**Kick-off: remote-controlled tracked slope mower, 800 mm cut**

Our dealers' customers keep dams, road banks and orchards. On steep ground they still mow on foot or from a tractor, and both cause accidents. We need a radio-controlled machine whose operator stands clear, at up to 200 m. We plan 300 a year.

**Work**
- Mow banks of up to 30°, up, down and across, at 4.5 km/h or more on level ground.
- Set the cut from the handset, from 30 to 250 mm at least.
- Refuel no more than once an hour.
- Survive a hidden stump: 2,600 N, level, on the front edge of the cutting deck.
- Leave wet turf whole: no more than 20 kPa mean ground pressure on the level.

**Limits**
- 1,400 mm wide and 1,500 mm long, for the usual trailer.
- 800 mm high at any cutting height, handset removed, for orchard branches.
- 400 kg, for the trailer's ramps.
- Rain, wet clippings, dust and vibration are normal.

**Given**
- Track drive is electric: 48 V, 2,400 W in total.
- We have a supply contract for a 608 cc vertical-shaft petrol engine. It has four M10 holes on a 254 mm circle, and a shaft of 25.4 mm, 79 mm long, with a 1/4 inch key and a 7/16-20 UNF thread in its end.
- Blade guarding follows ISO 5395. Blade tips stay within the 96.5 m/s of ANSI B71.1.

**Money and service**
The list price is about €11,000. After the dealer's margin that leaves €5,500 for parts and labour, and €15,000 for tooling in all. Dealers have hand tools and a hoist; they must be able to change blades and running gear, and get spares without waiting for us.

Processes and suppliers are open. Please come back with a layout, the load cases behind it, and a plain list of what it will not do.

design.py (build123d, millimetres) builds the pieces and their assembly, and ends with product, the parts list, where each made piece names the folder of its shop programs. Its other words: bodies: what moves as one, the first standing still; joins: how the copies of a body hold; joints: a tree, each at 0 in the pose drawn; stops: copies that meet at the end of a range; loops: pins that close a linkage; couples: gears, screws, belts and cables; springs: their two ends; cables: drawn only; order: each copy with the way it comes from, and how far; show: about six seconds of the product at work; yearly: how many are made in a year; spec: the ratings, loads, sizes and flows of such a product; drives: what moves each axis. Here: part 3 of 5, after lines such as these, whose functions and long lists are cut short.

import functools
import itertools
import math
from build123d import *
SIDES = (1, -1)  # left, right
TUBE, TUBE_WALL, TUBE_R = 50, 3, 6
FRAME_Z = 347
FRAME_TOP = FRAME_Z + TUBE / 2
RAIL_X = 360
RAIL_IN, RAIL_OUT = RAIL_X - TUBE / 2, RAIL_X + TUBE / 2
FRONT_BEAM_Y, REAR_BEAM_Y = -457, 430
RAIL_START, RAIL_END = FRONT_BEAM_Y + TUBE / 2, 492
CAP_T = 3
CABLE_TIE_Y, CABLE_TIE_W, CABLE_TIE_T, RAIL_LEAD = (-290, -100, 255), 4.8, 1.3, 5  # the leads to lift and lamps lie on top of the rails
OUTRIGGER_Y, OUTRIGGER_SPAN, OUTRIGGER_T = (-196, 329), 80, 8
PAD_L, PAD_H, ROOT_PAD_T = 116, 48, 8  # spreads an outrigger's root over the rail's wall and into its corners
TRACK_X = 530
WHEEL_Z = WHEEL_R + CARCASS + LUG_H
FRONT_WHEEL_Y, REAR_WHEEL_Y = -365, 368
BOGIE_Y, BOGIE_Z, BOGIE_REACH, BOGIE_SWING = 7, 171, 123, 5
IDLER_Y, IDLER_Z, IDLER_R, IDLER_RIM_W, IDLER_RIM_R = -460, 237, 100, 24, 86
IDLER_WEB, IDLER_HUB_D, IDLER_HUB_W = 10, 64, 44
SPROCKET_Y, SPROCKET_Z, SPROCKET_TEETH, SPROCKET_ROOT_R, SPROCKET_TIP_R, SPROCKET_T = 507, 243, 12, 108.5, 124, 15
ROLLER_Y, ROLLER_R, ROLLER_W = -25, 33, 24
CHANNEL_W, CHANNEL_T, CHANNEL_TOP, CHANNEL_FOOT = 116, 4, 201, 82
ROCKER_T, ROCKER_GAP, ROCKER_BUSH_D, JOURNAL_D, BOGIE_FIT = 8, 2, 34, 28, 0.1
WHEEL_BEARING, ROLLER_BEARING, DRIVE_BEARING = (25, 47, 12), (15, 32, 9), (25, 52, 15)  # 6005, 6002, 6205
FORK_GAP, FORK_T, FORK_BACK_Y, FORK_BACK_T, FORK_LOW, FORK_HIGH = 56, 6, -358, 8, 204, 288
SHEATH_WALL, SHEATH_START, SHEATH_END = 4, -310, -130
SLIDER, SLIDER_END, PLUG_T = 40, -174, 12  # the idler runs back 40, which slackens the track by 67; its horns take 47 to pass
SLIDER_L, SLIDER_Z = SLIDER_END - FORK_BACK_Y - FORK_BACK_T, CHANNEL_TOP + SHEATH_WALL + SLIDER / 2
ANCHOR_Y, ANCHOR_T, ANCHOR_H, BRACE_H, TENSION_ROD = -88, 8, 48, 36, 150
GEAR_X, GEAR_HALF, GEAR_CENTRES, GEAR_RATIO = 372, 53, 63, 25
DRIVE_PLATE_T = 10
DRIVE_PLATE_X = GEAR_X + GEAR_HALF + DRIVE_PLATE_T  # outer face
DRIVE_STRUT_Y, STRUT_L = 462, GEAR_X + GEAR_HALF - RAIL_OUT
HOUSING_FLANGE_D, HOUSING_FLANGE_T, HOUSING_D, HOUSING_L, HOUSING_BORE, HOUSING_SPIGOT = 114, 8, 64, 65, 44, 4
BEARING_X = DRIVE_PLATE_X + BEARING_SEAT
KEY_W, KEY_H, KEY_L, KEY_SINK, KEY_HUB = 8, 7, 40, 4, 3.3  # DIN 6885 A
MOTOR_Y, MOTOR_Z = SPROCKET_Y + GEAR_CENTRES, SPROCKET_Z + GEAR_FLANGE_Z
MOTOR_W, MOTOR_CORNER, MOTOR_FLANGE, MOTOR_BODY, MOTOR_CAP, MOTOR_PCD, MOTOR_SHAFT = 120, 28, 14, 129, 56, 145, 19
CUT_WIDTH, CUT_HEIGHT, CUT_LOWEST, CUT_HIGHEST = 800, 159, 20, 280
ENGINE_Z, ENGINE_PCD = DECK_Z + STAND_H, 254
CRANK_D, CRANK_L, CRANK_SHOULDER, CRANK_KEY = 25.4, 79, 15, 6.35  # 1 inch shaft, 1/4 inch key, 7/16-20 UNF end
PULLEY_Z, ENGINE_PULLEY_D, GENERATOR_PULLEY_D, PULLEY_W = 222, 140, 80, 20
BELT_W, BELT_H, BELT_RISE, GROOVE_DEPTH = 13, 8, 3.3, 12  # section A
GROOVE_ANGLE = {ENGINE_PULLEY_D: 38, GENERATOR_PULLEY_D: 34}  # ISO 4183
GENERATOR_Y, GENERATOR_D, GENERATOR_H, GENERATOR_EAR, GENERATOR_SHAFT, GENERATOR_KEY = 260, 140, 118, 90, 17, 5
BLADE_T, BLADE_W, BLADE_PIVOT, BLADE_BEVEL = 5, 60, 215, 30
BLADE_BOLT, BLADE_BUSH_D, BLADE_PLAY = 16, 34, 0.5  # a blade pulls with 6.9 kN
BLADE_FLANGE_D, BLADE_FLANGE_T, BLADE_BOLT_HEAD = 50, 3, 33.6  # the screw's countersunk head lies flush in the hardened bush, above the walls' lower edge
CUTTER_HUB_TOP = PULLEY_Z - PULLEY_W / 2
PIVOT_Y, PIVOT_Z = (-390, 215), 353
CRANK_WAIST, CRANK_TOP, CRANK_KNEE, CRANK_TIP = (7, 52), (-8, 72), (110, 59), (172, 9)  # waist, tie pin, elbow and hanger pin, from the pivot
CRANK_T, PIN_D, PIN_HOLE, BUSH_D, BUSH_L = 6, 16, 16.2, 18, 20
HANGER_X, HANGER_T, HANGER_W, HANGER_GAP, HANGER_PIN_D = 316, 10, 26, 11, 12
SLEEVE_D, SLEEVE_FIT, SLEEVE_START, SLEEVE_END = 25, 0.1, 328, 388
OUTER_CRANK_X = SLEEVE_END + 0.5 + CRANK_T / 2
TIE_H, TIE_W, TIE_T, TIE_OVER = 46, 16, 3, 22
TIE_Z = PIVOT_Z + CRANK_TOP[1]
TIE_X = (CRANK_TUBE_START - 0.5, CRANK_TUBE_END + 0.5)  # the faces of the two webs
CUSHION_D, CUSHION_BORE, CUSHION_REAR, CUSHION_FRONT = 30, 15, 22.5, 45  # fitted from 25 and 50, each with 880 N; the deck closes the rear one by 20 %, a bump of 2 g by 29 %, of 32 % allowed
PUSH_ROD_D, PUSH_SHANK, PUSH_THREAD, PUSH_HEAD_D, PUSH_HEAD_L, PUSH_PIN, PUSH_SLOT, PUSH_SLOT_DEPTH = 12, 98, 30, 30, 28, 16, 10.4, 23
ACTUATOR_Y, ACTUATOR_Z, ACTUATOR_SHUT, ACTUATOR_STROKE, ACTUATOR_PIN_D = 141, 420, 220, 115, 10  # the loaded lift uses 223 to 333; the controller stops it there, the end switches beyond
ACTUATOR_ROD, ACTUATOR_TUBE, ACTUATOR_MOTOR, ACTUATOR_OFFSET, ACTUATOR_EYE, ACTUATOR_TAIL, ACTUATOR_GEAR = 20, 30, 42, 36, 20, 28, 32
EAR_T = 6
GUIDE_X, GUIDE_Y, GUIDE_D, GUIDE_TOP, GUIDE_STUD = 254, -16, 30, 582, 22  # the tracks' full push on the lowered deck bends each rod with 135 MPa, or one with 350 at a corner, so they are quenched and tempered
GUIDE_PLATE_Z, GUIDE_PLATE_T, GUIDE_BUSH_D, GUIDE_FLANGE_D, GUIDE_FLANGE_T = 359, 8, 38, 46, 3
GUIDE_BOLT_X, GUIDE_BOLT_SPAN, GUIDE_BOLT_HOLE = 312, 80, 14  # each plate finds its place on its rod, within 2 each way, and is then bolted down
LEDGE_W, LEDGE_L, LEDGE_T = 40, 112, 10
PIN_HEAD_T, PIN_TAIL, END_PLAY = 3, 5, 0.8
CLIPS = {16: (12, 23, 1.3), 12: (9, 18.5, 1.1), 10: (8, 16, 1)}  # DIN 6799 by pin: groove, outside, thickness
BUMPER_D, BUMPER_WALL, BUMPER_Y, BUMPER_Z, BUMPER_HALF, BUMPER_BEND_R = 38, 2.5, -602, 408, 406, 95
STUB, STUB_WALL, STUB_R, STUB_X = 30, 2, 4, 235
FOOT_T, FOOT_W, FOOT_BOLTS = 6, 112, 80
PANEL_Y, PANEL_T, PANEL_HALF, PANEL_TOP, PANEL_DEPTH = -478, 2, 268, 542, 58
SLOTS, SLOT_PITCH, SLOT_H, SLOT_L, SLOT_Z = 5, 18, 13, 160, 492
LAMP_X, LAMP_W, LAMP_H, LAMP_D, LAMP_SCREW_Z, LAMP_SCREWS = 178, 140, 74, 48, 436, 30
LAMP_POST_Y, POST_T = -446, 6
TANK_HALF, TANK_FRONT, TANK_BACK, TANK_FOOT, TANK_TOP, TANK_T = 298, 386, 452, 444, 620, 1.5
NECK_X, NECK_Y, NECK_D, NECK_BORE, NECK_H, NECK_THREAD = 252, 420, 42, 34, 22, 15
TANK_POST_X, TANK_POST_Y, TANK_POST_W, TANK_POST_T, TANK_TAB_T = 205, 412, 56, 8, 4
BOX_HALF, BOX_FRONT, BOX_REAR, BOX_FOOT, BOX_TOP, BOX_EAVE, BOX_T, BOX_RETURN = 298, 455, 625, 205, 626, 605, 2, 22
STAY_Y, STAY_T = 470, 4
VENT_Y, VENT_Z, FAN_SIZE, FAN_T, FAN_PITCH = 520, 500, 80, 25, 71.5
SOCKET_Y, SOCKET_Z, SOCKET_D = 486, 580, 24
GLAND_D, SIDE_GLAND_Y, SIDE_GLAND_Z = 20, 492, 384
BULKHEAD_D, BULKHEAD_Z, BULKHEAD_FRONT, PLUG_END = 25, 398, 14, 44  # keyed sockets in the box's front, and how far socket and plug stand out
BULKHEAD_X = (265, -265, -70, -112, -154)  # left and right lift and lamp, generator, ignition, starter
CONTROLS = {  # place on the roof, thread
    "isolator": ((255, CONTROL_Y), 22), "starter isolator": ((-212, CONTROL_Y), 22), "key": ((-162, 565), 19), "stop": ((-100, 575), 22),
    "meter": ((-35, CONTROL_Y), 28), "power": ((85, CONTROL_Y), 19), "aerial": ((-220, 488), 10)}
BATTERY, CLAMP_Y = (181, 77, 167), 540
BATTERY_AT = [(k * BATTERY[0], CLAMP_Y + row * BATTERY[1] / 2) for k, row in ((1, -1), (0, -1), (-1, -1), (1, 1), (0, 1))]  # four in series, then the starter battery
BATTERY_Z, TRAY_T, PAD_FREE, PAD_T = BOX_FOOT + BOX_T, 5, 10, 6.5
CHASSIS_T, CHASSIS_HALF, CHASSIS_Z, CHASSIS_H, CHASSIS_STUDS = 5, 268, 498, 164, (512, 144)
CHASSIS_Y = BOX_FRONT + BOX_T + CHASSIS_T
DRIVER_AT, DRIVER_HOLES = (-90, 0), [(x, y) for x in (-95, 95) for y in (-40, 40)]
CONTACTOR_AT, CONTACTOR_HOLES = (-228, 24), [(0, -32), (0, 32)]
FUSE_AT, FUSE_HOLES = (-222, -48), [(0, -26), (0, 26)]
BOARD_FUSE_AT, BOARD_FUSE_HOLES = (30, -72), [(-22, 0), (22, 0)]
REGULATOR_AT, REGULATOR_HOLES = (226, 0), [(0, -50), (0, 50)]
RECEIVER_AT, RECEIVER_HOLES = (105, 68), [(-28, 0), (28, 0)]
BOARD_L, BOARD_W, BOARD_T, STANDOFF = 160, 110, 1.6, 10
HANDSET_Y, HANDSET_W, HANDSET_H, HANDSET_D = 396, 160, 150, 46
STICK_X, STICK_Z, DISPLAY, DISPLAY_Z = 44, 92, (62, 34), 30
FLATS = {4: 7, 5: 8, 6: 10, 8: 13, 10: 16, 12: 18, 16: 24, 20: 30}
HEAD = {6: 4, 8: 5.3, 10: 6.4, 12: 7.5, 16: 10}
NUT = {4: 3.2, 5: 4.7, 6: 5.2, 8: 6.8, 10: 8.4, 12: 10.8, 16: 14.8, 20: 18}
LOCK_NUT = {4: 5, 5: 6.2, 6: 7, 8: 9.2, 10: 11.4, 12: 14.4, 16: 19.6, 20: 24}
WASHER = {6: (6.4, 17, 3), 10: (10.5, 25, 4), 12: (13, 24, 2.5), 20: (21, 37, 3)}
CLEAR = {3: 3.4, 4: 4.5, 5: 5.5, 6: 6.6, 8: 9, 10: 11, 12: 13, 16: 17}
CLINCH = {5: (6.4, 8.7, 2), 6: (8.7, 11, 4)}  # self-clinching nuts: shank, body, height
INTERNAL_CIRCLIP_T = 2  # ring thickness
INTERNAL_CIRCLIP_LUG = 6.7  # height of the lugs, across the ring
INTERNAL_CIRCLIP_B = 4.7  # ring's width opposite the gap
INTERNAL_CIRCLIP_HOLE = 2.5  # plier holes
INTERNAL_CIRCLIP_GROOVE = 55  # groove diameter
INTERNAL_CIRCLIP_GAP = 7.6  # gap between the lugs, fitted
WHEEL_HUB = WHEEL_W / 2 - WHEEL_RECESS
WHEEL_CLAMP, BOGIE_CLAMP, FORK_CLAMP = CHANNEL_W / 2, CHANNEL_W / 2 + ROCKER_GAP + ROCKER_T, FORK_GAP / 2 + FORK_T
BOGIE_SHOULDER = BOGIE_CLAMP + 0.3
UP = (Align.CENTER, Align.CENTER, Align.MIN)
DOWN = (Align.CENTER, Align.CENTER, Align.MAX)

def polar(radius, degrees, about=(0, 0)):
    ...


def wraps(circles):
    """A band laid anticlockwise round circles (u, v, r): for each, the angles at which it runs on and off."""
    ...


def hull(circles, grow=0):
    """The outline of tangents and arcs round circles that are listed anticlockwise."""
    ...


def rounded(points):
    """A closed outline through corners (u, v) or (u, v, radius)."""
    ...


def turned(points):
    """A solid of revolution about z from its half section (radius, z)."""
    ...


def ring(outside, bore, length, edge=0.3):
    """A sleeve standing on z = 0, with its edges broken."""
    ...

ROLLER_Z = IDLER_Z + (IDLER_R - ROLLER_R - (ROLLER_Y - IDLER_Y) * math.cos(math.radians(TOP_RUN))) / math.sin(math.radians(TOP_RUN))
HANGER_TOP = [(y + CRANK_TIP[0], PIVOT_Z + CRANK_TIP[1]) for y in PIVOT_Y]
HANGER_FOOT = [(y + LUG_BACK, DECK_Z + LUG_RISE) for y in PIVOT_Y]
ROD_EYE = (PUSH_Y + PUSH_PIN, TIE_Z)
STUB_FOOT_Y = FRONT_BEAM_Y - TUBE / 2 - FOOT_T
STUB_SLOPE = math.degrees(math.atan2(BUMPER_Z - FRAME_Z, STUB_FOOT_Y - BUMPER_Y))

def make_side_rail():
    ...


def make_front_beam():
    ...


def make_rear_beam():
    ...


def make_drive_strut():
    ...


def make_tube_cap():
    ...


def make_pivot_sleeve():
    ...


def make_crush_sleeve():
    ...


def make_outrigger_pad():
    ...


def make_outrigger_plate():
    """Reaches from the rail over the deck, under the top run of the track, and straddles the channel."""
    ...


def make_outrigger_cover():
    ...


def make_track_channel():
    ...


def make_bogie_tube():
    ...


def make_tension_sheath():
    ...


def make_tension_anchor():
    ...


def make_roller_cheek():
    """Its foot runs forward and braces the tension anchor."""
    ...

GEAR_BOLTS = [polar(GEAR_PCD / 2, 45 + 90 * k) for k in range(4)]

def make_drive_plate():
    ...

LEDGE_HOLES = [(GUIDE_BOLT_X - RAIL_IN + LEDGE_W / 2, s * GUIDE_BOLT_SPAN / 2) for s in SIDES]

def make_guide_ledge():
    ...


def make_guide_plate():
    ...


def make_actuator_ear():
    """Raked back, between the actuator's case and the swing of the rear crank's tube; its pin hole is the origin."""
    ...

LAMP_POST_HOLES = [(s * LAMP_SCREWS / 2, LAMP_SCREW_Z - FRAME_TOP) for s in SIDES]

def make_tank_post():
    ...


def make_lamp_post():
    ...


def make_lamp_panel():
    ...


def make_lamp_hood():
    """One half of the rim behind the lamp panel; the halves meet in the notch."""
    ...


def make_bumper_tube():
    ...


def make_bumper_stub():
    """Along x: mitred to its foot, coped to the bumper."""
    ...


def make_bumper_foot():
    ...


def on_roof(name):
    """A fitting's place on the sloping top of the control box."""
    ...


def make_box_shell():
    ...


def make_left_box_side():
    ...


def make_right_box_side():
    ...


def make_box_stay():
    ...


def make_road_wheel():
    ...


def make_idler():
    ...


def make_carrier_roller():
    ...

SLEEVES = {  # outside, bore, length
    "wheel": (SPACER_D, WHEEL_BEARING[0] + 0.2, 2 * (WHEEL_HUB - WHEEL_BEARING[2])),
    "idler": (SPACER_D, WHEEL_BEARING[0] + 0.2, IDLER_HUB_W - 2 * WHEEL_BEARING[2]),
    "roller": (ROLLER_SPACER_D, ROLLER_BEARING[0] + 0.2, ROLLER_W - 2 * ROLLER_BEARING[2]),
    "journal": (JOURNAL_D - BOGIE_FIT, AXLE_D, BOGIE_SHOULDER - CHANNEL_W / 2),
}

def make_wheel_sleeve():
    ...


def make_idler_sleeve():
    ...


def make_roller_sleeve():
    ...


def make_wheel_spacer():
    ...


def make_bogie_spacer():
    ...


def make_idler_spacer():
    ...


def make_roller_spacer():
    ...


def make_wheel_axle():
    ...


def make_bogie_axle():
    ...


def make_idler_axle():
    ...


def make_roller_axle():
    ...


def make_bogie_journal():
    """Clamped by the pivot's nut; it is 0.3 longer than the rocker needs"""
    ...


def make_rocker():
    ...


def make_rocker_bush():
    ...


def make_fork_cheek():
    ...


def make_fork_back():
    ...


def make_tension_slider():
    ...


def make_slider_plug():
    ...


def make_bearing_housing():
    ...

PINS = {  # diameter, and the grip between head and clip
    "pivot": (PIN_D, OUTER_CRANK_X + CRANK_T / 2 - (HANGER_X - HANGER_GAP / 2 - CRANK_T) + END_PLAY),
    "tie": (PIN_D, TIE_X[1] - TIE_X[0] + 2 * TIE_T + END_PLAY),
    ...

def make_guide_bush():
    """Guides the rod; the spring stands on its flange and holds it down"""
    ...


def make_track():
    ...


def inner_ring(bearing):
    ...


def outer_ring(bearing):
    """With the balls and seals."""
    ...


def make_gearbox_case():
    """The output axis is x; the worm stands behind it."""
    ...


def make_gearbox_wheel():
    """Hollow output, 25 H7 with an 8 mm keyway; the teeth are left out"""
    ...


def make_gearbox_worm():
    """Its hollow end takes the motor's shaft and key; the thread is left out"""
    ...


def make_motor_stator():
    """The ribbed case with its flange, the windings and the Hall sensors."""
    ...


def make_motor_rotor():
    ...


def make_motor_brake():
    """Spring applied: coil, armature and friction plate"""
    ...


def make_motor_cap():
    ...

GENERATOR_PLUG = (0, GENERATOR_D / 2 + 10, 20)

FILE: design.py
def make_generator_stator():
    with BuildPart() as stator:
        with BuildSketch():
            SlotCenterToCenter(2 * GENERATOR_EAR, 30)
            with GridLocations(2 * GENERATOR_EAR, 0, 2, 1):
                Circle(CLEAR[10] / 2, mode=Mode.SUBTRACT)
        extrude(amount=12)
        add(turned([(0, 0), (GENERATOR_D / 2, 0), (GENERATOR_D / 2, GENERATOR_H, 14), (0, GENERATOR_H)]))
        with BuildSketch(Plane.XY.offset(36)):
            with PolarLocations(GENERATOR_D / 2, 20):
                Rectangle(10, 8)
        extrude(amount=56, mode=Mode.SUBTRACT)
        with Locations(Plane(GENERATOR_PLUG, z_dir=(0, -1, 0))):
            Box(18, 30, 14, align=UP)
        with Locations((0, 0, 16)):
            Cylinder(45, 80, align=UP, mode=Mode.SUBTRACT)
        Cylinder(12.6, 2 * (GENERATOR_H - 8), mode=Mode.SUBTRACT)
    return stator.part


def make_generator_rotor():
    """With its key, and tapped M10 for the pulley's bolt"""
    end, r = CUTTER_HUB_TOP + 1 - ENGINE_Z, GENERATOR_SHAFT / 2 - 0.01
    with BuildPart() as rotor:
        add(turned([(0, end + 22), (5, end + 22), (5, end), (r, end), (r, -CRANK_SHOULDER), (12.5, -CRANK_SHOULDER), (12.5, 16.2), (44.5, 16.2), (44.5, 95.8),
                    (12.5, 95.8), (12.5, GENERATOR_H - 10), (0, GENERATOR_H - 10)]))
        with Locations((r, 0, end + 4)):
            Box(4, GENERATOR_KEY, 20, align=UP)
    return rotor.part


def make_v_belt():
    pulleys = [(0, 0, ENGINE_PULLEY_D / 2), (0, GENERATOR_Y, GENERATOR_PULLEY_D / 2)]
    narrow = BELT_W / 2 - BELT_H * math.tan(math.radians(GROOVE_ANGLE[ENGINE_PULLEY_D] / 2))
    with BuildPart() as belt:
        with BuildSketch(Plane.XY.rotated((90, 0, 0)).rotated((0, 0, wraps(pulleys)[0][0]))):
            with Locations((ENGINE_PULLEY_D / 2 + BELT_RISE, 0)):
                Polygon((0, BELT_W / 2), (-BELT_H, narrow), (-BELT_H, -narrow), (0, -BELT_W / 2), align=None)
        sweep(path=hull(pulleys).face().outer_wire())
    return belt.part


def make_actuator_case():
    """Along z from the rear pin, which lies along x; the motor is toward +y."""
    with BuildPart() as case:
        with BuildSketch(Plane.XY.offset(ACTUATOR_TAIL)):
            with Locations((0, ACTUATOR_OFFSET / 2)):
                SlotCenterToCenter(ACTUATOR_OFFSET, ACTUATOR_MOTOR, rotation=90)
        extrude(amount=ACTUATOR_GEAR)
        fillet(case.edges().group_by(Axis.Z)[0], 3)
        with BuildSketch(Plane.YZ):
            add(rounded([(-10, -10, 9.5), (10, -10, 9.5), (10, ACTUATOR_TAIL + 1), (-10, ACTUATOR_TAIL + 1)]))
            Circle(ACTUATOR_PIN_D / 2 + 0.05, mode=Mode.SUBTRACT)
        extrude(amount=ACTUATOR_EYE / 2, both=True)
        with BuildSketch(Plane.XY.offset(ACTUATOR_TAIL + ACTUATOR_GEAR)):
            RectangleRounded(ACTUATOR_TUBE, ACTUATOR_TUBE, 9)
        extrude(amount=ACTUATOR_SHUT - ACTUATOR_TAIL - ACTUATOR_GEAR - 24)
        with BuildSketch(Plane.XY.offset(ACTUATOR_SHUT - 24)):
            RectangleRounded(ACTUATOR_TUBE + 3, ACTUATOR_TUBE + 3, 10)  # end cap with the wiper
        extrude(amount=-12)
        with Locations((0, 0, ACTUATOR_TAIL + 16)):
            Cylinder(ACTUATOR_ROD / 2 + 0.05, ACTUATOR_SHUT, align=UP, mode=Mode.SUBTRACT)
    return case.part


def make_actuator_motor():
    radius, length = ACTUATOR_MOTOR / 2 - 0.5, 96
    with BuildPart() as motor:
        with Locations((0, ACTUATOR_OFFSET, ACTUATOR_TAIL + ACTUATOR_GEAR)):
            Cylinder(radius, length, align=UP)
            fillet(motor.edges().group_by(Axis.Z)[-1], 3)
            Cylinder(7, length + 4, align=UP)  # bearing boss
            with GridLocations(26, 0, 2, 1):
                Cylinder(2.8, length + 2, align=UP)  # through screws
            with Locations((0, 0, 10), (0, 0, length - 12)):
                add(ring(ACTUATOR_MOTOR + 2, 2 * radius - 1.2, 1, 0), mode=Mode.SUBTRACT)  # seams of the end caps
    return motor.part


def make_actuator_rod():
    """Its eye is the origin."""
    with BuildPart() as rod:
        with Locations((0, 0, -14)):
            Cylinder(ACTUATOR_ROD / 2, ACTUATOR_SHUT - ACTUATOR_TAIL - 16 - 14, align=DOWN)
        with BuildSketch(Plane.YZ):
            add(rounded([(-8.5, -15), (8.5, -15), (8.5, 9.5, 8), (-8.5, 9.5, 8)]))
            Circle(ACTUATOR_PIN_D / 2 + 0.05, mode=Mode.SUBTRACT)
        extrude(amount=PUSH_SLOT / 2 - 0.2, both=True)
    return rod.part


def die_spring(length):
    """A die spring as fitted, its flat wire drawn as rings"""
    coils = round(length / 7)
    with BuildPart() as spring:
        Cylinder(CUSHION_D / 2 - 5, length, align=UP)
        for k in range(coils):
            with Locations((0, 0, k * (length - 4.5) / (coils - 1))):
                add(ring(CUSHION_D, CUSHION_BORE + 2, 4.5, 0.8))
        Hole(CUSHION_BORE / 2)
    return spring.part


def make_lamp_body():
    """Its front is y = 0; finned behind, with a lug below."""
    lug_y = LAMP_POST_Y + POST_T - PANEL_Y - PANEL_T - 6
    with BuildPart() as body:
        with BuildSketch(Plane.XZ):
            RectangleRounded(LAMP_W, LAMP_H, 8)
        extrude(amount=4 - LAMP_D)
        with Locations((0, LAMP_D - 4, 0)):
            with GridLocations(12, 0, 10, 1):
                Box(7, 16, LAMP_H, mode=Mode.SUBTRACT)
        with BuildSketch(Plane.XZ.offset(-lug_y)):
            with Locations((0, LAMP_SCREW_Z - SLOT_Z + 6)):
                RectangleRounded(LAMP_SCREWS + 22, 36, 4)
            with Locations(*[(s * LAMP_SCREWS / 2, LAMP_SCREW_Z - SLOT_Z) for s in SIDES]):
                Circle(CLEAR[6] / 2, mode=Mode.SUBTRACT)
        extrude(amount=-4)
    return body.part


def make_lamp_lens():
    """The bright front with its twelve reflector cups."""
    with BuildPart() as lens:
        with BuildSketch(Plane.XZ):
            RectangleRounded(LAMP_W - 6, LAMP_H - 6, 6)
        extrude(amount=5)
        with Locations(Plane.XZ.offset(5)):
            with GridLocations(21.5, 32, 6, 2):
                Cone(4, 10, 4, align=DOWN, mode=Mode.SUBTRACT)
    return lens.part


def make_handset():
    """Stands on z = 0 and faces -y."""
    half = HANDSET_W / 2
    right = [(half - 10, 5, 10), (half - 4, 50, 30), (half, 95, 60), (half - 4, HANDSET_H - 16, 20), (30, HANDSET_H - 3, 20)]
    outline = rounded(right + [(-x, z, r) for x, z, r in right[::-1]])
    with BuildPart() as handset:
        with BuildSketch(Plane.XZ):
            add(outline)
        extrude(amount=-HANDSET_D)
        fillet(handset.edges().group_by(Axis.Y)[0] + handset.edges().group_by(Axis.Y)[-1], 6)
        with BuildSketch(Plane.XZ.offset(-HANDSET_D / 2)):  # seam of the two shells
            Rectangle(2 * HANDSET_W, 3 * HANDSET_H)
            add(offset(outline, -0.8, mode=Mode.PRIVATE), mode=Mode.SUBTRACT)
        extrude(amount=0.5, both=True, mode=Mode.SUBTRACT)
        with BuildSketch(Plane.XZ):  # the lower face lies back, behind a step
            step = [(half, 0), (half, 62), (54, 60), (48, 54)]
            Polygon(*step, *[(-x, z) for x, z in step[::-1]], align=None)
            with Locations((0, DISPLAY_Z)):
                RectangleRounded(102, 44, 6, mode=Mode.SUBTRACT)
            with Locations((0, DISPLAY_Z + 3)):
                with GridLocations(120, 11, 2, 4):
                    SlotOverall(13, 6, mode=Mode.SUBTRACT)  # grip ribs
        extrude(amount=-1.5, mode=Mode.SUBTRACT)
        with BuildSketch(Plane.XZ):  # beds of the key panels, the badge and the switch plates
            with Locations((0, DISPLAY_Z)):
                with GridLocations(82, 0, 2, 1):
                    RectangleRounded(13, 37, 3)
            with Locations((0, STICK_Z + 12)):
                RectangleRounded(26, 28, 4)
            for s in SIDES:
                with Locations((s * 47, HANDSET_H - 23)):
                    SlotOverall(36, 11, rotation=-12 * s)
        extrude(amount=-0.8, mode=Mode.SUBTRACT)
        with BuildSketch(Plane.XZ):
            with Locations(*[(s * STICK_X, STICK_Z) for s in SIDES]):
                Circle(25)
            with Locations((0, DISPLAY_Z)):
                Rectangle(*DISPLAY)
        extrude(amount=-5, mode=Mode.SUBTRACT)
        with BuildSketch(Plane.XZ):
            with Locations((0, DISPLAY_Z)):
                with GridLocations(82, 12, 2, 3):
                    Circle(4)  # keys
            with Locations((0, 66)):
                RectangleRounded(16, 12, 4)  # power key
            with Locations(*[(s * 13, 78) for s in SIDES]):
                SlotOverall(11, 4, rotation=90)  # trims
            with Locations(*[(s * 34, 61) for s in SIDES]):
                SlotOverall(11, 4)
        extrude(amount=1.5, both=True)
        with Locations((0, 0, 81)):
            Torus(4, 1.2)  # eye for the strap
        with BuildSketch(Plane.XZ.offset(-1)):
            with Locations((0, HANDSET_H - 24)):
                with GridLocations(18, 0, 2, 1):
                    Circle(5)  # knobs
                with GridLocations(108, 0, 2, 1):
                    Circle(2.5)  # switches
        extrude(amount=11)
        for s in SIDES:
            with Locations(Plane((s * 62, 14, HANDSET_H - 18), z_dir=(s, 0, 2))):
                Cylinder(2, 18, align=UP)  # shoulder switches
        with Locations(Plane((half - 9, 16, 50), z_dir=(1, 0, 0))):
            Cylinder(2.5, 9, align=UP, mode=Mode.SUBTRACT)  # jack
        with Locations(*[(s * 52, HANDSET_D / 2, 0) for s in SIDES]):
            Box(14, HANDSET_D - 12, 8, align=UP)  # feet
        with BuildSketch(Plane.XZ.offset(-8)):
            add(rounded([(-32, HANDSET_H - 8), (32, HANDSET_H - 8), (24, HANDSET_H + 10, 5), (-24, HANDSET_H + 10, 5)]))  # aerial
        extrude(amount=-20)
        with BuildSketch(Plane.XZ.offset(8 - HANDSET_D)):
            with Locations((0, HANDSET_H - 10)):
                RectangleRounded(100, 44, 12)  # handle
                RectangleRounded(92, 36, 8, mode=Mode.SUBTRACT)
        extrude(amount=4)
    return handset.part


def make_handset_stick():
    """The bezel, the gimbal's roller in its window, and the stick."""
    with BuildPart() as stick:
        add(turned([(0, -5), (25, -5), (25, 0), (20, 0), (17, -3), (2, -3), (2, 12), (4, 12), (4, 24, 2), (0, 24)]))
        with BuildSketch(Plane.YZ):
            add(rounded([(-10, -4), (10, -4), (6, 3, 5), (-6, 3, 5)]))
        extrude(amount=14, both=True)
    return stick.part


def make_handset_display():
    with BuildPart() as display:
        with Locations((0, 0, -1)):
            Box(*DISPLAY, 4, align=DOWN)
    return display.part


FUEL_CAP_SKIRT = 12


def make_fuel_cap():
    """The neck's rim is z = 0."""
    with BuildPart() as cap:
        add(turned([(NECK_D / 2, -FUEL_CAP_SKIRT), (30, -FUEL_CAP_SKIRT), (30, 6, 4), (12, 10), (0, 10), (0, 0), (NECK_D / 2, 0)]))
        with BuildSketch(Plane.XY.offset(-FUEL_CAP_SKIRT)):
            with PolarLocations(32, 12):
                Circle(4)
        extrude(amount=24, mode=Mode.SUBTRACT)
    return cap.part


def make_fuel_key():
    """The cap's lock barrel with the key in it; the spare key hangs on its ring, drawn as one with it"""
    head = [(4, 18), (13, 22, 4), (11, 44, 8), (-11, 44, 8), (-13, 22, 4), (-4, 18)]
    with BuildPart() as key:
        Cylinder(10, 8, align=UP)
        with BuildSketch(Plane.XZ):
            add(rounded([(-4, 7), (4, 7), *head]))
            with Locations((0, 37)):
                Circle(3, mode=Mode.SUBTRACT)
        extrude(amount=2.5, both=True)
        with Locations(Plane((-17, 0, 27), z_dir=(0, 1, 0))):
            Torus(12, 0.8)
        with BuildSketch(Plane((-39, 0, -16), (0, 1, 0), (polar(1, -22)[0], 0, polar(1, -22)[1]))):
            add(rounded([(-4, -12, 3), (4, -12, 3), *head]))
        extrude(amount=1.2, both=True)
    return key.part


TAP_OUTLET = (0, -26, -16)


def make_fuel_tap():
    with BuildPart() as tap:
        Cylinder(6, 10, align=UP)
        with BuildSketch():
            RegularPolygon(17 / 2, 6, major_radius=False)
        extrude(amount=-7)
        Cylinder(8, 26, align=DOWN)
        with Locations(Plane(TAP_OUTLET, z_dir=(0, 1, 0))):
            Cylinder(3.5, 24, align=UP)
        with Locations((12, 0, -16)):
            Box(10, 4, 22)  # lever
        with Locations((0, 0, 10)):
            Cylinder(2, 28, align=DOWN, mode=Mode.SUBTRACT)
        with Locations(Plane(TAP_OUTLET, z_dir=(0, 1, 0))):
            Cylinder(1.8, 26, align=UP, mode=Mode.SUBTRACT)
    return tap.part


BATTERY_POLE = (76, 26)


def make_battery():
    with BuildPart() as battery:
        with BuildSketch():
            RectangleRounded(*BATTERY[:2], 4)
        extrude(amount=BATTERY[2])
        with Locations(*[(s * BATTERY_POLE[0], -BATTERY_POLE[1], BATTERY[2]) for s in SIDES]):
            Cylinder(6, 3, align=UP)
            Cylinder(4, 10, align=UP)
    return battery.part


POLE_ENTRY, BOOT_BORE = 8, 11.6  # stretched by 3 % on the pole's collar


def make_pole_boot():
    """Pushed over a pole and its ring terminal; the lead leaves toward +y"""
    with BuildPart() as boot:
        add(turned([(BOOT_BORE / 2, 0), (8, 0), (8, 15, 2), (0, 15), (0, 13), (BOOT_BORE / 2, 13)]))
        with Locations(Plane((0, 0, POLE_ENTRY), z_dir=(0, 1, 0))):
            Cylinder(4, 9, align=UP, mode=Mode.SUBTRACT)
    return boot.part


def flanged_unit(size, base, holes):
    """A case on a 4 mm flange with holes for M4."""
    with BuildPart() as unit:
        with BuildSketch():
            RectangleRounded(*base, 3)
            with Locations(*holes):
                Circle(CLEAR[4] / 2, mode=Mode.SUBTRACT)
        extrude(amount=4)
        with BuildSketch():
            RectangleRounded(*size[:2], 3)
        extrude(amount=size[2])
    return unit.part


DRIVER_TERMINALS = [((k - 4.5) * 15, -64, 30) for k in range(10)]  # minus, W, V, U, plus; plus, U, V, W, minus
DRIVER_SOCKETS = [(x, 60, 44) for x in (-58, 0, 58)]  # Hall sensors and brake, control, Hall sensors and brake

def make_motor_driver():
    with BuildPart() as driver:
        add(flanged_unit((176, 108, 60), (204, 108), DRIVER_HOLES))
        with Locations((0, -59, 20)):
            Box(154, 20, 14)
        with Locations(*DRIVER_TERMINALS):
            Cylinder(3.5, 4, align=DOWN)
        for (x, y, z), width in zip(DRIVER_SOCKETS, (18, 42, 18)):
            with Locations((x, y - 2, z)):
                Box(width, 8, 9)
        with Locations((0, 0, 60)):
            with GridLocations(12, 0, 13, 1):
                Box(6, 96, 8, mode=Mode.SUBTRACT)
    return driver.part


def studded_unit(size, base, holes, studs):
    with BuildPart() as unit:
        add(flanged_unit(size, base, holes))
        with Locations(*studs):
            Cylinder(3.5, 10, align=DOWN)
    return unit.part


CONTACTOR_STUDS = [(0, -14, 62), (0, 14, 62), (-15, 0, 58), (15, 0, 58)]  # in, out, coil, coil
FUSE_STUDS = [(-8, -12, 30), (-8, 12, 30), (12, 0, 30)]  # in, out, and through the small fuse to the charging socket
BOARD_FUSE_STUDS = [(-9, 0, 30), (9, 0, 30)]
REGULATOR_STUDS = [(x, -34, 44) for x in (-21, -7, 7, 21)]  # generator, plus, minus, shunt


def make_contactor():
    return studded_unit((42, 48, 54), (24, 76), CONTACTOR_HOLES, CONTACTOR_STUDS)


def make_main_fuse():
    return studded_unit((44, 38, 22), (24, 62), FUSE_HOLES, FUSE_STUDS)


def make_board_fuse():
    return studded_unit((32, 14, 22), (56, 14), BOARD_FUSE_HOLES, BOARD_FUSE_STUDS)


def make_starter_fuse():
    return studded_unit((34, 18, 22), (56, 18), BOARD_FUSE_HOLES, BOARD_FUSE_STUDS)


def make_battery_shunt():
    return studded_unit((32, 18, 22), (56, 18), BOARD_FUSE_HOLES, BOARD_FUSE_STUDS)


def make_regulator():
    with BuildPart() as regulator:
        add(studded_unit((62, 86, 36), (40, 112), REGULATOR_HOLES, REGULATOR_STUDS))
        with Locations((0, 10, 36)):
            with GridLocations(8, 0, 7, 1):
                Box(4, 66, 24, mode=Mode.SUBTRACT)
    return regulator.part


def make_receiver():
    return flanged_unit((42, 22, 15), (68, 16), RECEIVER_HOLES)


def make_box_fan():
    """An 80 mm fan, drawn as one with flat blades"""
    with BuildPart() as fan:
        with BuildSketch(Plane.XY, Plane.XY.offset(FAN_T - 4)):
            RectangleRounded(FAN_SIZE, FAN_SIZE, 3.5)
            with GridLocations(FAN_PITCH, FAN_PITCH, 2, 2):
                Circle(4.3 / 2, mode=Mode.SUBTRACT)
        extrude(amount=4)
        Cylinder(FAN_SIZE / 2 - 0.2, FAN_T, align=UP)
        Hole(76.4 / 2)
        Cylinder(17.5, FAN_T - 1, align=UP)
        with PolarLocations(28, 4):
            Box(22, 4, 3, align=UP)
        with PolarLocations(26, 7):
            with Locations((0, 0, 14)):
                Box(21, 22, 1.5, rotation=(40, 0, 0))
    return fan.part


def panel_unit(thread, behind, outline):
    """A fitting for a round hole: the half section of its front above z = 0; what lies behind the panel is a plain cylinder"""
    return turned([(0, -behind), (thread / 2, -behind), (thread / 2, 0), *outline, (0, outline[-1][1])])


def panel_nut(thread):
    with BuildPart() as nut:
        with BuildSketch(Plane.XY.offset(-BOX_T)):
            RegularPolygon(thread / 2 + 3, 6, major_radius=False)
            Circle(thread / 2, mode=Mode.SUBTRACT)
        extrude(amount=-5)
    return nut.part


BEHIND = {"stop": 44, "aerial": 12, "meter": 26, "power": 32, "key": 28, "isolator": 40, "starter isolator": 40, "socket": 24, "gland": 9, "bulkhead": 11}


def make_stop_body():
    return panel_unit(CONTROLS["stop"][1], BEHIND["stop"], [(15, 0), (15, 8), (7, 8), (7, 4), (9, 4), (9, 1)])


def make_stop_head():
    return turned([(0, 1), (9, 1), (9, 4), (7, 4), (7, 12), (20, 12), (20, 22, 7), (0, 22)])


def make_aerial():
    return panel_unit(CONTROLS["aerial"][1], BEHIND["aerial"], [(7.5, 0), (7, 12, 4)])


def make_voltmeter():
    return panel_unit(CONTROLS["meter"][1], BEHIND["meter"], [(18, 0), (17, 4)])


def make_power_button():
    return panel_unit(CONTROLS["power"][1], BEHIND["power"], [(13, 0), (12, 3), (9, 3), (9, 7, 2)])


def make_key_switch():
    """With its key."""
    with BuildPart() as switch:
        add(panel_unit(CONTROLS["key"][1], BEHIND["key"], [(14, 0), (13, 5), (8, 5), (8, 7)]))
        with BuildSketch(Plane.YZ):
            add(rounded([(-4, 6), (4, 6), (4, 10), (11, 13, 3), (9, 28, 6), (-9, 28, 6), (-11, 13, 3), (-4, 10)]))
        extrude(amount=2.5, both=True)
    return switch.part


def make_isolator_body():
    return panel_unit(CONTROLS["isolator"][1], BEHIND["isolator"], [(32, 0), (31, 6, 2), (20, 8)])


def make_isolator_knob():
    with BuildPart() as knob:
        with Locations((0, 0, 8)):
            Cylinder(17, 4, align=UP)
            Box(40, 10, 11, align=UP)
        fillet(knob.edges().group_by(Axis.Z)[-1], 3)
    return knob.part


def make_charging_socket():
    with BuildPart() as socket:
        add(panel_unit(SOCKET_D, BEHIND["socket"], [(16, 0), (16, 10, 3)]))
        with BuildSketch():
            SlotOverall(20 + 32, 14, rotation=0)
        extrude(amount=3)
        with GridLocations(40, 0, 2, 1):
            Cylinder(3.5, 5, align=UP)
    return socket.part


GLAND_H, GLAND_BORE = 24, 13


def make_gland():
    with BuildPart() as gland:
        add(panel_unit(GLAND_D, BEHIND["gland"], [(10.5, 0), (10.5, 9), (12, 9), (12, GLAND_H, 5)]))
        with BuildSketch():
            RegularPolygon(25 / 2, 6, major_radius=False)
        extrude(amount=6)
        Hole(GLAND_BORE / 2)
    return gland.part


def make_bulkhead_socket():
    """With a key of its own for each use; the contacts are left out"""
    with BuildPart() as socket:
        add(panel_unit(BULKHEAD_D, BEHIND["bulkhead"], [(16, 0), (16, 3), (BULKHEAD_D / 2, 3), (BULKHEAD_D / 2, BULKHEAD_FRONT)]))
        with Locations((0, 0, BULKHEAD_FRONT)):
            Cylinder(9.1, 9, align=DOWN, mode=Mode.SUBTRACT)
            Box(11, 3.2, 9, align=(Align.MIN, Align.CENTER, Align.MAX), mode=Mode.SUBTRACT)
    return socket.part


def make_lead_plug():
    """As it sits in its socket, locked by its coupling ring"""
    nose, ring_end = BULKHEAD_FRONT - 8, BULKHEAD_FRONT + 6
    with BuildPart() as plug:
        add(turned([(0, nose), (9, nose), (9, BULKHEAD_FRONT), (BULKHEAD_D / 2, BULKHEAD_FRONT), (BULKHEAD_D / 2, nose), (15.5, nose), (15.5, ring_end, 1),
                    (12, ring_end), (12, PLUG_END - 10), (9, PLUG_END), (0, PLUG_END)]))
        with Locations((0, 0, BULKHEAD_FRONT)):
            Box(10.8, 3, 8, align=(Align.MIN, Align.CENTER, Align.MAX))
    return plug.part


# Standard parts

def make_bearing_circlip():
    outer = INTERNAL_CIRCLIP_GROOVE / 2  # it presses on the groove's floor
    reach, across = outer - INTERNAL_CIRCLIP_LUG + INTERNAL_CIRCLIP_HOLE, INTERNAL_CIRCLIP_GAP / 2 + INTERNAL_CIRCLIP_HOLE  # a plier hole from the middle of the ring, and of the gap
    turn = math.asin(across / reach)
    with BuildPart() as ring:
        with BuildSketch() as flat:
            Circle(outer + INTERNAL_CIRCLIP_B)
            with Locations((0, -0.2 * INTERNAL_CIRCLIP_B)):
                Circle(outer - 0.8 * INTERNAL_CIRCLIP_B, mode=Mode.SUBTRACT)  # off centre: the ring thins towards its lugs
            with Locations(Location((0, 0, 0), (0, 0, math.degrees(turn)))):
                with Locations((-INTERNAL_CIRCLIP_GAP / 4, -outer)):
                    Rectangle(2 * INTERNAL_CIRCLIP_HOLE + INTERNAL_CIRCLIP_GAP / 2, 2 * INTERNAL_CIRCLIP_LUG)
            mirror(about=Plane.YZ)
            Circle(outer, mode=Mode.INTERSECT)
            Rectangle(INTERNAL_CIRCLIP_GAP, 2 * outer, align=(Align.CENTER, Align.MAX), mode=Mode.SUBTRACT)
            fillet(flat.vertices(), 0.2 * INTERNAL_CIRCLIP_B)
            with Locations(*[(side * across, -reach * math.cos(turn)) for side in (-1, 1)]):
                Circle(INTERNAL_CIRCLIP_HOLE / 2, mode=Mode.SUBTRACT)  # for the pliers
        extrude(amount=INTERNAL_CIRCLIP_T)
    return ring.part


def make_cable_tie():
    """Drawn closed round a rail and the leads on it, its head toward +x."""
    half, hump = TUBE / 2, TUBE / 2 + RAIL_LEAD
    loop = [(half, -half, TUBE_R), (half, half, TUBE_R), (17, half), (7, hump, 4), (-7, hump, 4), (-17, half), (-half, half, TUBE_R), (-half, -half, TUBE_R)]
    with BuildPart() as tie:
        with BuildSketch(Plane.XZ):
            add(rounded(loop))
            offset(amount=CABLE_TIE_T, kind=Kind.INTERSECTION)
            with Locations((16, half + 4)):
                Rectangle(7, 5)
            add(rounded(loop), mode=Mode.SUBTRACT)
        extrude(amount=CABLE_TIE_W / 2, both=True)
    return tie.part


def make_shaft_key():
    with BuildPart() as key:
        with BuildSketch():
            SlotOverall(KEY_L, KEY_W)
        extrude(amount=KEY_H)
        chamfer(key.faces().sort_by(Axis.Z)[0].edges() + key.faces().sort_by(Axis.Z)[-1].edges(), 0.3)
    return key.part


def hexagon(flats, height):
    with BuildPart() as head:
        with BuildSketch():
            RegularPolygon(flats / 2, 6, major_radius=False)
        extrude(amount=height)
        corner, edge = flats / math.sqrt(3) + 0.01, min(0.06 * flats, height / 4)
        add(turned([(0, 0), (flats / 2, 0), (corner, edge), (corner, height - edge), (flats / 2, height), (0, height)]), mode=Mode.INTERSECT)
    return head.part


def screw(d, length, head, socket=0):
    with BuildPart() as part:
        Cylinder(d / 2, length, align=DOWN)
        chamfer(part.edges().group_by(Axis.Z)[0], min(0.6, 0.12 * d))
        add(head)
        if socket:
            with BuildSketch(Plane.XY.offset(head.bounding_box().max.Z)):
                RegularPolygon(socket / 2, 6, major_radius=False)
            extrude(amount=-0.4 * d, mode=Mode.SUBTRACT)
    return part.part


@functools.cache
def hex_bolt(d, length):
    return screw(d, length, hexagon(FLATS.get(d, 16), HEAD.get(d, 7)))


@functools.cache
def cap_screw(d, length):
    r = {3: 2.75, 4: 3.5, 8: 6.5}[d]
    return screw(d, length, turned([(0, 0), (r, 0), (r, 0.9 * d), (0.9 * r, d), (0, d)]), 0.75 * d)


def countersunk_screw(d, length, head):
    """Its length includes the head, whose face is z = 0."""
    with BuildPart() as part:
        add(turned([(0, 0), (head / 2, 0), (d / 2, (d - head) / 2), (d / 2, 0.6 - length), (d / 2 - 0.6, -length), (0, -length)]))
        with BuildSketch():
            RegularPolygon(10 / 2, 6, major_radius=False)
        extrude(amount=-0.3 * d, mode=Mode.SUBTRACT)
    return part.part


@functools.cache
def button_screw(d, length):
    r = {4: 3.8, 5: 4.75, 6: 5.25}[d]
    return screw(d, length, turned([(0, 0), (r, 0), (r, 0.1 * d), (0.85 * r, 0.3 * d), (0.45 * r, 0.55 * d), (0, 0.55 * d)]), 0.6 * d)


@functools.cache
def nut(d, height=None, collar=0):
    with BuildPart() as part:
        add(hexagon(FLATS[d], height or NUT[d]))
        if collar:
            with Locations((0, 0, NUT[d])):
                Cone(0.47 * FLATS[d], 0.4 * FLATS[d], collar, align=UP)
        Hole(d / 2)
    return part.part


def lock_nut(d):
    return nut(d, collar=LOCK_NUT[d] - NUT[d])


@functools.cache
def washer(d):
    bore, outside, thickness = WASHER[d]
    return ring(outside, bore, thickness, 0)


@functools.cache
def e_clip(pin):
    """Open toward +x."""
    groove, outside, thickness = CLIPS[pin]
    with BuildPart() as clip:
        add(ring(outside, groove, thickness, 0))
        Box(outside, 0.85 * groove, 2 * thickness, align=(Align.MIN, Align.CENTER, Align.CENTER), mode=Mode.SUBTRACT)
    return clip.part


def parallel_key(width, height, length):
    """Along z; it lies on the keyway's floor at x = 0."""
    with BuildPart() as key:
        with BuildSketch(Plane.YZ):
            SlotOverall(length, width, rotation=90)
        extrude(amount=height)
    return key.part


def rod(d, length, align):
    with BuildPart() as part:
        Cylinder(d / 2, length, align=align)
    return part.part


def clinch_nut(d):
    shank, body, height = CLINCH[d]
    return turned([(d / 2, -0.9), (shank / 2, -0.9), (shank / 2, 0), (body / 2, 0), (body / 2, height), (d / 2, height)])


def standoff():
    with BuildPart() as part:
        with BuildSketch():
            RegularPolygon(5.5 / 2, 6, major_radius=False)
        extrude(amount=STANDOFF)
        Cylinder(1.5, CHASSIS_T - 1, align=DOWN)
        with Locations((0, 0, STANDOFF)):
            Cylinder(1.5, 7, align=DOWN, mode=Mode.SUBTRACT)
    return part.part


# Places

def at(x=0, y=0, z=0, turn=0):
    return Location((x, y, z), (0, 0, turn))


def across(x, y, z, way=1):
    """The piece's z points along x."""
    return Location((x, y, z), (0, 90 * way, 0))


def along(x, y, z, way=1):
    """The piece's z points along y."""
    return Location((x, y, z), (-90 * way, 0, 0))


def hanging(x, y, z):
    return Location((x, y, z), (180, 0, 0))


def on_chassis(spot, rise=0):
    """On the equipment plate, seen from behind."""
    return Plane((-spot[0], CHASSIS_Y + rise, CHASSIS_Z + spot[1]), (-1, 0, 0), (0, 1, 0)).location


def faced(s):
    """Turns a piece that is drawn for the left side to the side s."""
    return 0 if s > 0 else 180


def both_ends(axles, reach):
    """At each end of each axle, pointing outward; reach is one size, or one for each axle."""
    return [across(x + w * r, y, z, w) for (x, y, z), r in zip(axles, reach if isinstance(reach, list) else [reach] * len(axles)) for w in SIDES]


def centred(axles, length):
    return [across(x - length / 2, y, z) for x, y, z in axles]


def on_tracks(*spots):
    return [(s * TRACK_X, y, z) for s in SIDES for y, z in spots]


FIXED_AXLES = on_tracks((FRONT_WHEEL_Y, WHEEL_Z), (REAR_WHEEL_Y, WHEEL_Z))
BOGIE_AXLES = on_tracks((BOGIE_Y - BOGIE_REACH, WHEEL_Z), (BOGIE_Y + BOGIE_REACH, WHEEL_Z))
ROAD_AXLES = FIXED_AXLES + BOGIE_AXLES
IDLER_AXLES, ROLLER_AXLES, BOGIE_PIVOTS = on_tracks((IDLER_Y, IDLER_Z)), on_tracks((ROLLER_Y, ROLLER_Z)), on_tracks((BOGIE_Y, BOGIE_Z))
WHEEL_SEATS = both_ends(ROAD_AXLES + IDLER_AXLES, [WHEEL_HUB - WHEEL_BEARING[2]] * 8 + [IDLER_HUB_W / 2 - WHEEL_BEARING[2]] * 2)
ROLLER_SEATS = both_ends(ROLLER_AXLES, ROLLER_W / 2 - ROLLER_BEARING[2])
AXLE_ENDS = both_ends(ROAD_AXLES + IDLER_AXLES + BOGIE_PIVOTS, [WHEEL_CLAMP] * 4 + [BOGIE_CLAMP] * 4 + [FORK_CLAMP] * 2 + [BOGIE_SHOULDER] * 2)
ROLLER_ENDS = both_ends(ROLLER_AXLES, FORK_CLAMP)
CRANKS = [(s, y) for s in SIDES for y in PIVOT_Y]
LINK_PLATES = [HANGER_X + k * (HANGER_GAP + CRANK_T) / 2 for k in SIDES]
LINK_FACE = HANGER_X - HANGER_GAP / 2 - CRANK_T  # inner face of the cranks and of the deck's lugs
HANGER_PINS = [(s, y, z) for s in SIDES for ends in zip(HANGER_TOP, HANGER_FOOT) for y, z in ends]
ACTUATOR_TILT = math.degrees(math.atan2(ACTUATOR_Y - ROD_EYE[0], ROD_EYE[1] - ACTUATOR_Z))
ACTUATORS = [Location((s * RAIL_X, ACTUATOR_Y, ACTUATOR_Z), (ACTUATOR_TILT, 0, 0)) for s in SIDES]
ENGINE = at(z=ENGINE_Z)
GENERATOR_CASE = ENGINE * at(y=GENERATOR_Y, turn=180)  # its plug faces the hood's open front
HANDSET = at(0, HANDSET_Y, TANK_TOP)
GLANDS = [across(s * BOX_HALF, SIDE_GLAND_Y, SIDE_GLAND_Z, s) for s in SIDES]
BULKHEADS = [along(x, BOX_FRONT, BULKHEAD_Z, -1) for x in BULKHEAD_X]
BATTERIES = [at(x, y, BATTERY_Z, 0 if y < CLAMP_Y else 180) for x, y in BATTERY_AT]
LINKED = {(1, -1): 90, (2, 1): -90, (2, -1): 90, (3, 1): -90}  # battery and pole: the way of its link to the next battery
BOOTS = {(k, sign): place * at(sign * BATTERY_POLE[0], -BATTERY_POLE[1], BATTERY[2], LINKED.get((k, sign), 0)) for k, place in enumerate(BATTERIES, 1) for sign in SIDES}
ISOLATORS = [on_roof("isolator"), on_roof("starter isolator")]
SOCKET = across(BOX_HALF, SOCKET_Y, SOCKET_Z) * at(turn=90)
FAN_SCREWS = [(VENT_Y + a * FAN_PITCH / 2, VENT_Z + b * FAN_PITCH / 2) for a in SIDES for b in SIDES]
BLADES = [at(s * BLADE_PIVOT, 0, CUT_HEIGHT, faced(s)) for s in SIDES]
GENERATOR_BOLTS = [(s * GENERATOR_EAR, GENERATOR_Y) for s in SIDES]
GUIDE_BOLTS = [(s * GUIDE_BOLT_X, GUIDE_Y + y) for s in SIDES for _, y in LEDGE_HOLES]
BLADE_UNDERSIDE = -BLADE_PLAY - BLADE_FLANGE_T
BUMPER_BOLTS = [s * STUB_X + k * FOOT_BOLTS / 2 for s in SIDES for k in SIDES]


def shaft_place(s, x):
    """On the sprocket's axis, with the keyway upward."""
    return across(s * x, SPROCKET_Y, SPROCKET_Z, s) * at(turn=faced(-s))


def clip_place(pin_place, kind):
    d, grip = PINS[kind]
    return pin_place * at(z=-grip - CLIPS[d][2] - 0.05)


def pin_place(s, x, y, z, way):
    """A pin with its head on the face at x, outboard (way 1) or inboard (-1), in the middle of its play; its clip goes on from above."""
    return across(s * (x + way * END_PLAY / 2), y, z, s * way) * at(turn=faced(s * way))


PIVOT_PINS = [pin_place(s, OUTER_CRANK_X + CRANK_T / 2, y, PIVOT_Z, 1) for s, y in CRANKS]
TIE_PINS = [pin_place(s, TIE_X[1] + TIE_T, y + CRANK_TOP[0], TIE_Z, 1) * at(turn=90 * s) for s, y in CRANKS]
LINK_PINS = [pin_place(s, LINK_FACE, y, z, -1) for s, y, z in HANGER_PINS]
EAR_PINS = [pin_place(s, RAIL_X - (ACTUATOR_EYE + 1) / 2 - EAR_T, ACTUATOR_Y, ACTUATOR_Z, -1) for s in SIDES]
FORK_PINS = [pin_place(s, RAIL_X - PUSH_HEAD_D / 2, *ROD_EYE, -1) for s in SIDES]


if __name__ == "__main__":
    def each(piece, places):
        return [place * piece for place in places]

    assembly = Compound(children=[
        # Frame
        *each(make_side_rail(), [at(s * RAIL_X, 0, FRAME_Z) for s in SIDES]),  # Side rail
        at(0, FRONT_BEAM_Y, FRAME_Z) * make_front_beam(),  # Front beam-1
        at(0, REAR_BEAM_Y, FRAME_Z) * make_rear_beam(),  # Rear beam-1
        *each(make_tube_cap(), [across(s * (RAIL_OUT - CAP_T), FRONT_BEAM_Y, FRAME_Z, s) for s in SIDES] + [along(s * RAIL_X, RAIL_END, FRAME_Z) for s in SIDES]),  # Tube cap
        *each(make_pivot_sleeve(), [across(s * SLEEVE_START, y, PIVOT_Z, s) for s, y in CRANKS]),  # Pivot sleeve
        *each(make_crush_sleeve(), [along(x, RAIL_START - TUBE, FRAME_Z) for x in BUMPER_BOLTS]),  # Crush sleeve
        *each(make_outrigger_pad(), [at(s * RAIL_OUT, y, FRAME_TOP - TUBE + PAD_H / 2, faced(s)) for s in SIDES for y in OUTRIGGER_Y]),  # Outrigger pad
        *each(make_outrigger_plate(), [at(0, y + k * OUTRIGGER_SPAN / 2, 0, faced(s)) for s in SIDES for y in OUTRIGGER_Y for k in (-1, 1)]),  # Outrigger plate
        *each(make_outrigger_cover(), [at(0, y, 0, faced(s)) for s in SIDES for y in OUTRIGGER_Y]),  # Outrigger cover
        *each(make_track_channel(), [at(s * TRACK_X) for s in SIDES]),  # Track channel
        *each(make_bogie_tube(), centred(BOGIE_PIVOTS, CHANNEL_W)),  # Bogie tube
        *each(make_tension_sheath(), [at(s * TRACK_X, SHEATH_START, CHANNEL_TOP + TUBE / 2) for s in SIDES]),  # Tension sheath
        *each(make_tension_anchor(), [at(s * TRACK_X, ANCHOR_Y, CHANNEL_TOP) for s in SIDES]),  # Tension anchor
        *each(make_roller_cheek(), [at(x + w * (FORK_GAP + FORK_T) / 2, y, z) for x, y, z in ROLLER_AXLES for w in SIDES]),  # Roller cheek
        *each(make_drive_strut(), [at(s * (RAIL_OUT + STRUT_L / 2), DRIVE_STRUT_Y, FRAME_Z) for s in SIDES]),  # Drive strut
        *each(make_drive_plate(), [at(s * (DRIVE_PLATE_X - DRIVE_PLATE_T / 2), SPROCKET_Y, SPROCKET_Z) for s in SIDES]),  # Drive plate
        *each(make_guide_ledge(), [at(s * (RAIL_IN - LEDGE_W / 2), GUIDE_Y, GUIDE_PLATE_Z - LEDGE_T, faced(s)) for s in SIDES]),  # Guide ledge
        *each(make_guide_plate(), [at(s * GUIDE_X, GUIDE_Y, GUIDE_PLATE_Z, faced(s)) for s in SIDES]),  # Guide plate
        *each(washer(10), [at(x, y, GUIDE_PLATE_Z + GUIDE_PLATE_T) for x, y in GUIDE_BOLTS]),  # Guide washer
        *each(hex_bolt(10, 25), [at(x, y, GUIDE_PLATE_Z + GUIDE_PLATE_T + WASHER[10][2]) for x, y in GUIDE_BOLTS]),  # Guide plate bolt
        *each(make_actuator_ear(), [at(s * RAIL_X + w * (ACTUATOR_EYE + 1 + EAR_T) / 2, ACTUATOR_Y, ACTUATOR_Z) for s in SIDES for w in SIDES]),  # Actuator ear
        *each(make_tank_post(), [at(s * TANK_POST_X, TANK_POST_Y, FRAME_TOP) for s in SIDES]),  # Tank post
        *each(make_lamp_post(), [at(s * LAMP_X, LAMP_POST_Y, FRAME_TOP) for s in SIDES]),  # Lamp post
        at(y=PANEL_Y) * make_lamp_panel(),  # Lamp panel-1
        *each(make_lamp_hood(), [at(0, PANEL_Y + PANEL_T + PANEL_DEPTH / 2, 0, faced(s)) for s in SIDES]),  # Lamp hood
        at() * make_box_shell(),  # Box shell-1
        at(BOX_HALF - BOX_T / 2) * make_left_box_side(),  # Left box side-1
        at(BOX_T / 2 - BOX_HALF) * make_right_box_side(),  # Right box side-1
        *each(make_box_stay(), [at(s * BOX_HALF, STAY_Y, FRAME_Z, faced(s)) for s in SIDES]),  # Box stay
        *each(ring(BUSH_D, PIN_D, BUSH_L, 0), [across(s * x, y, PIVOT_Z, s) for s, y in CRANKS for x in (SLEEVE_START + 0.5, SLEEVE_END - BUSH_L - 0.5)]),  # Pivot bush
        *each(make_guide_bush(), [at(s * GUIDE_X, GUIDE_Y, GUIDE_PLATE_Z + GUIDE_PLATE_T) for s in SIDES]),  # Guide bush
        *each(make_cable_tie(), [at(s * RAIL_X, y, FRAME_Z, faced(s)) for s in SIDES for y in CABLE_TIE_Y]),  # Cable tie
        # Bumper and lamps
        at(0, BUMPER_Y, BUMPER_Z) * make_bumper_tube(),  # Bumper tube-1
        *each(make_bumper_stub(), [Plane((s * STUB_X, STUB_FOOT_Y, FRAME_Z), (0, *polar(1, 180 - STUB_SLOPE)), (-1, 0, 0)).location for s in SIDES]),  # Bumper stub
        *each(make_bumper_foot(), [at(s * STUB_X, STUB_FOOT_Y + FOOT_T, FRAME_Z) for s in SIDES]),  # Bumper foot
        *each(hex_bolt(10, 70), [along(x, STUB_FOOT_Y, FRAME_Z, -1) for x in BUMPER_BOLTS]),  # Bumper bolt
        *each(lock_nut(10), [along(x, RAIL_START, FRAME_Z) for x in BUMPER_BOLTS]),  # Bumper nut
        *each(make_lamp_body(), [at(s * LAMP_X, PANEL_Y + PANEL_T + 6, SLOT_Z) for s in SIDES]),  # Lamp body
        *each(make_lamp_lens(), [at(s * LAMP_X, PANEL_Y + PANEL_T + 6, SLOT_Z) for s in SIDES]),  # Lamp lens
        *each(hex_bolt(6, 12), [along(s * LAMP_X + x, LAMP_POST_Y + POST_T + 4, LAMP_SCREW_Z) for s in SIDES for x, _ in LAMP_POST_HOLES]),  # Lamp screw
        # Undercarriage
        *each(make_track(), [at(s * TRACK_X) for s in SIDES]),  # Track
        *each(make_road_wheel(), centred(ROAD_AXLES, 0)),  # Road wheel
        *each(make_idler(), centred(IDLER_AXLES, 0)),  # Idler
        *each(make_carrier_roller(), centred(ROLLER_AXLES, 0)),  # Carrier roller
        *each(inner_ring(WHEEL_BEARING), WHEEL_SEATS),  # Wheel bearing inner ring
        *each(outer_ring(WHEEL_BEARING), WHEEL_SEATS),  # Wheel bearing outer ring
        *each(inner_ring(ROLLER_BEARING), ROLLER_SEATS),  # Roller bearing inner ring
        *each(outer_ring(ROLLER_BEARING), ROLLER_SEATS),  # Roller bearing outer ring
        *each(make_wheel_sleeve(), centred(ROAD_AXLES, SLEEVES["wheel"][2])),  # Wheel sleeve
        *each(make_idler_sleeve(), centred(IDLER_AXLES, SLEEVES["idler"][2])),  # Idler sleeve
        *each(make_roller_sleeve(), centred(ROLLER_AXLES, SLEEVES["roller"][2])),  # Roller sleeve
        *each(make_wheel_spacer(), both_ends(FIXED_AXLES, WHEEL_HUB)),  # Wheel spacer
        *each(make_bogie_spacer(), both_ends(BOGIE_AXLES, WHEEL_HUB)),  # Bogie spacer
        *each(make_idler_spacer(), both_ends(IDLER_AXLES, IDLER_HUB_W / 2)),  # Idler spacer
        *each(make_roller_spacer(), both_ends(ROLLER_AXLES, ROLLER_W / 2)),  # Roller spacer
        *each(make_wheel_axle(), centred(FIXED_AXLES, 0)),  # Wheel axle
        *each(make_bogie_axle(), centred(BOGIE_AXLES + BOGIE_PIVOTS, 0)),  # Bogie axle
        *each(make_idler_axle(), centred(IDLER_AXLES, 0)),  # Idler axle
        *each(make_roller_axle(), centred(ROLLER_AXLES, 0)),  # Roller axle
        *each(make_bogie_journal(), both_ends(BOGIE_PIVOTS, CHANNEL_W / 2)),  # Bogie journal
        *each(washer(20), AXLE_ENDS),  # Axle washer
        *each(lock_nut(20), [end * at(z=WASHER[20][2]) for end in AXLE_ENDS]),  # Axle nut
        *each(washer(12), ROLLER_ENDS),  # Roller washer
        *each(lock_nut(12), [end * at(z=WASHER[12][2]) for end in ROLLER_ENDS]),  # Roller nut
        *each(make_rocker(), [at(x + w * (BOGIE_CLAMP - ROCKER_T / 2), y, z) for x, y, z in BOGIE_PIVOTS for w in SIDES]),  # Rocker
        *each(make_rocker_bush(), both_ends(BOGIE_PIVOTS, BOGIE_CLAMP - ROCKER_T)),  # Rocker bush
        *each(make_fork_cheek(), [at(x + w * (FORK_GAP + FORK_T) / 2, y, z) for x, y, z in IDLER_AXLES for w in SIDES]),  # Fork cheek
        *each(make_fork_back(), [at(s * TRACK_X, FORK_BACK_Y, SLIDER_Z) for s in SIDES]),  # Fork back
        *each(make_tension_slider(), [at(s * TRACK_X, FORK_BACK_Y + FORK_BACK_T, SLIDER_Z) for s in SIDES]),  # Tension slider
        *each(make_slider_plug(), [along(s * TRACK_X, SLIDER_END, SLIDER_Z) for s in SIDES]),  # Slider plug
        *each(rod(16, TENSION_ROD, DOWN), [along(s * TRACK_X, SLIDER_END + TENSION_ROD - 2, SLIDER_Z) for s in SIDES]),  # Tension screw
        *each(nut(16), [along(s * TRACK_X, SLIDER_END + PLUG_T, SLIDER_Z) for s in SIDES]),  # Tension jam nut
        *each(nut(16), [along(s * TRACK_X, ANCHOR_Y + w * ANCHOR_T / 2, SLIDER_Z, w) for s in SIDES for w in (-1, 1)]),  # Tension nut
        # Track drives
        *each(make_gearbox_case(), [at(s * GEAR_X, SPROCKET_Y, SPROCKET_Z) for s in SIDES]),  # Gearbox case
        *each(make_gearbox_wheel(), [shaft_place(s, GEAR_X) for s in SIDES]),  # Gearbox wheel

        *each(make_gearbox_worm(), [at(s * GEAR_X, MOTOR_Y, MOTOR_Z) for s in SIDES]),  # Gearbox worm
        *each(make_motor_stator(), [at(s * GEAR_X, MOTOR_Y, MOTOR_Z) for s in SIDES]),  # Motor stator
        *each(make_motor_rotor(), [at(s * GEAR_X, MOTOR_Y, MOTOR_Z) for s in SIDES]),  # Motor rotor
        *each(make_motor_brake(), [at(s * GEAR_X, MOTOR_Y, MOTOR_Z + MOTOR_BODY) for s in SIDES]),  # Motor brake
        *each(make_motor_cap(), [at(s * GEAR_X, MOTOR_Y, MOTOR_Z + MOTOR_BODY) for s in SIDES]),  # Motor cap
        *each(cap_screw(8, 25), [at(*polar(MOTOR_PCD / 2, 45 + 90 * k, (s * GEAR_X, MOTOR_Y)), MOTOR_Z + MOTOR_FLANGE) for s in SIDES for k in range(4)]),  # Motor screw
        *each(make_bearing_housing(), [shaft_place(s, DRIVE_PLATE_X) for s in SIDES]),  # Bearing housing
        *each(cap_screw(8, 30), [shaft_place(s, DRIVE_PLATE_X + HOUSING_FLANGE_T) * at(*hole) for s in SIDES for hole in GEAR_BOLTS]),  # Gearbox screw
        *each(inner_ring(DRIVE_BEARING), [shaft_place(s, BEARING_X) for s in SIDES]),  # Drive bearing inner ring
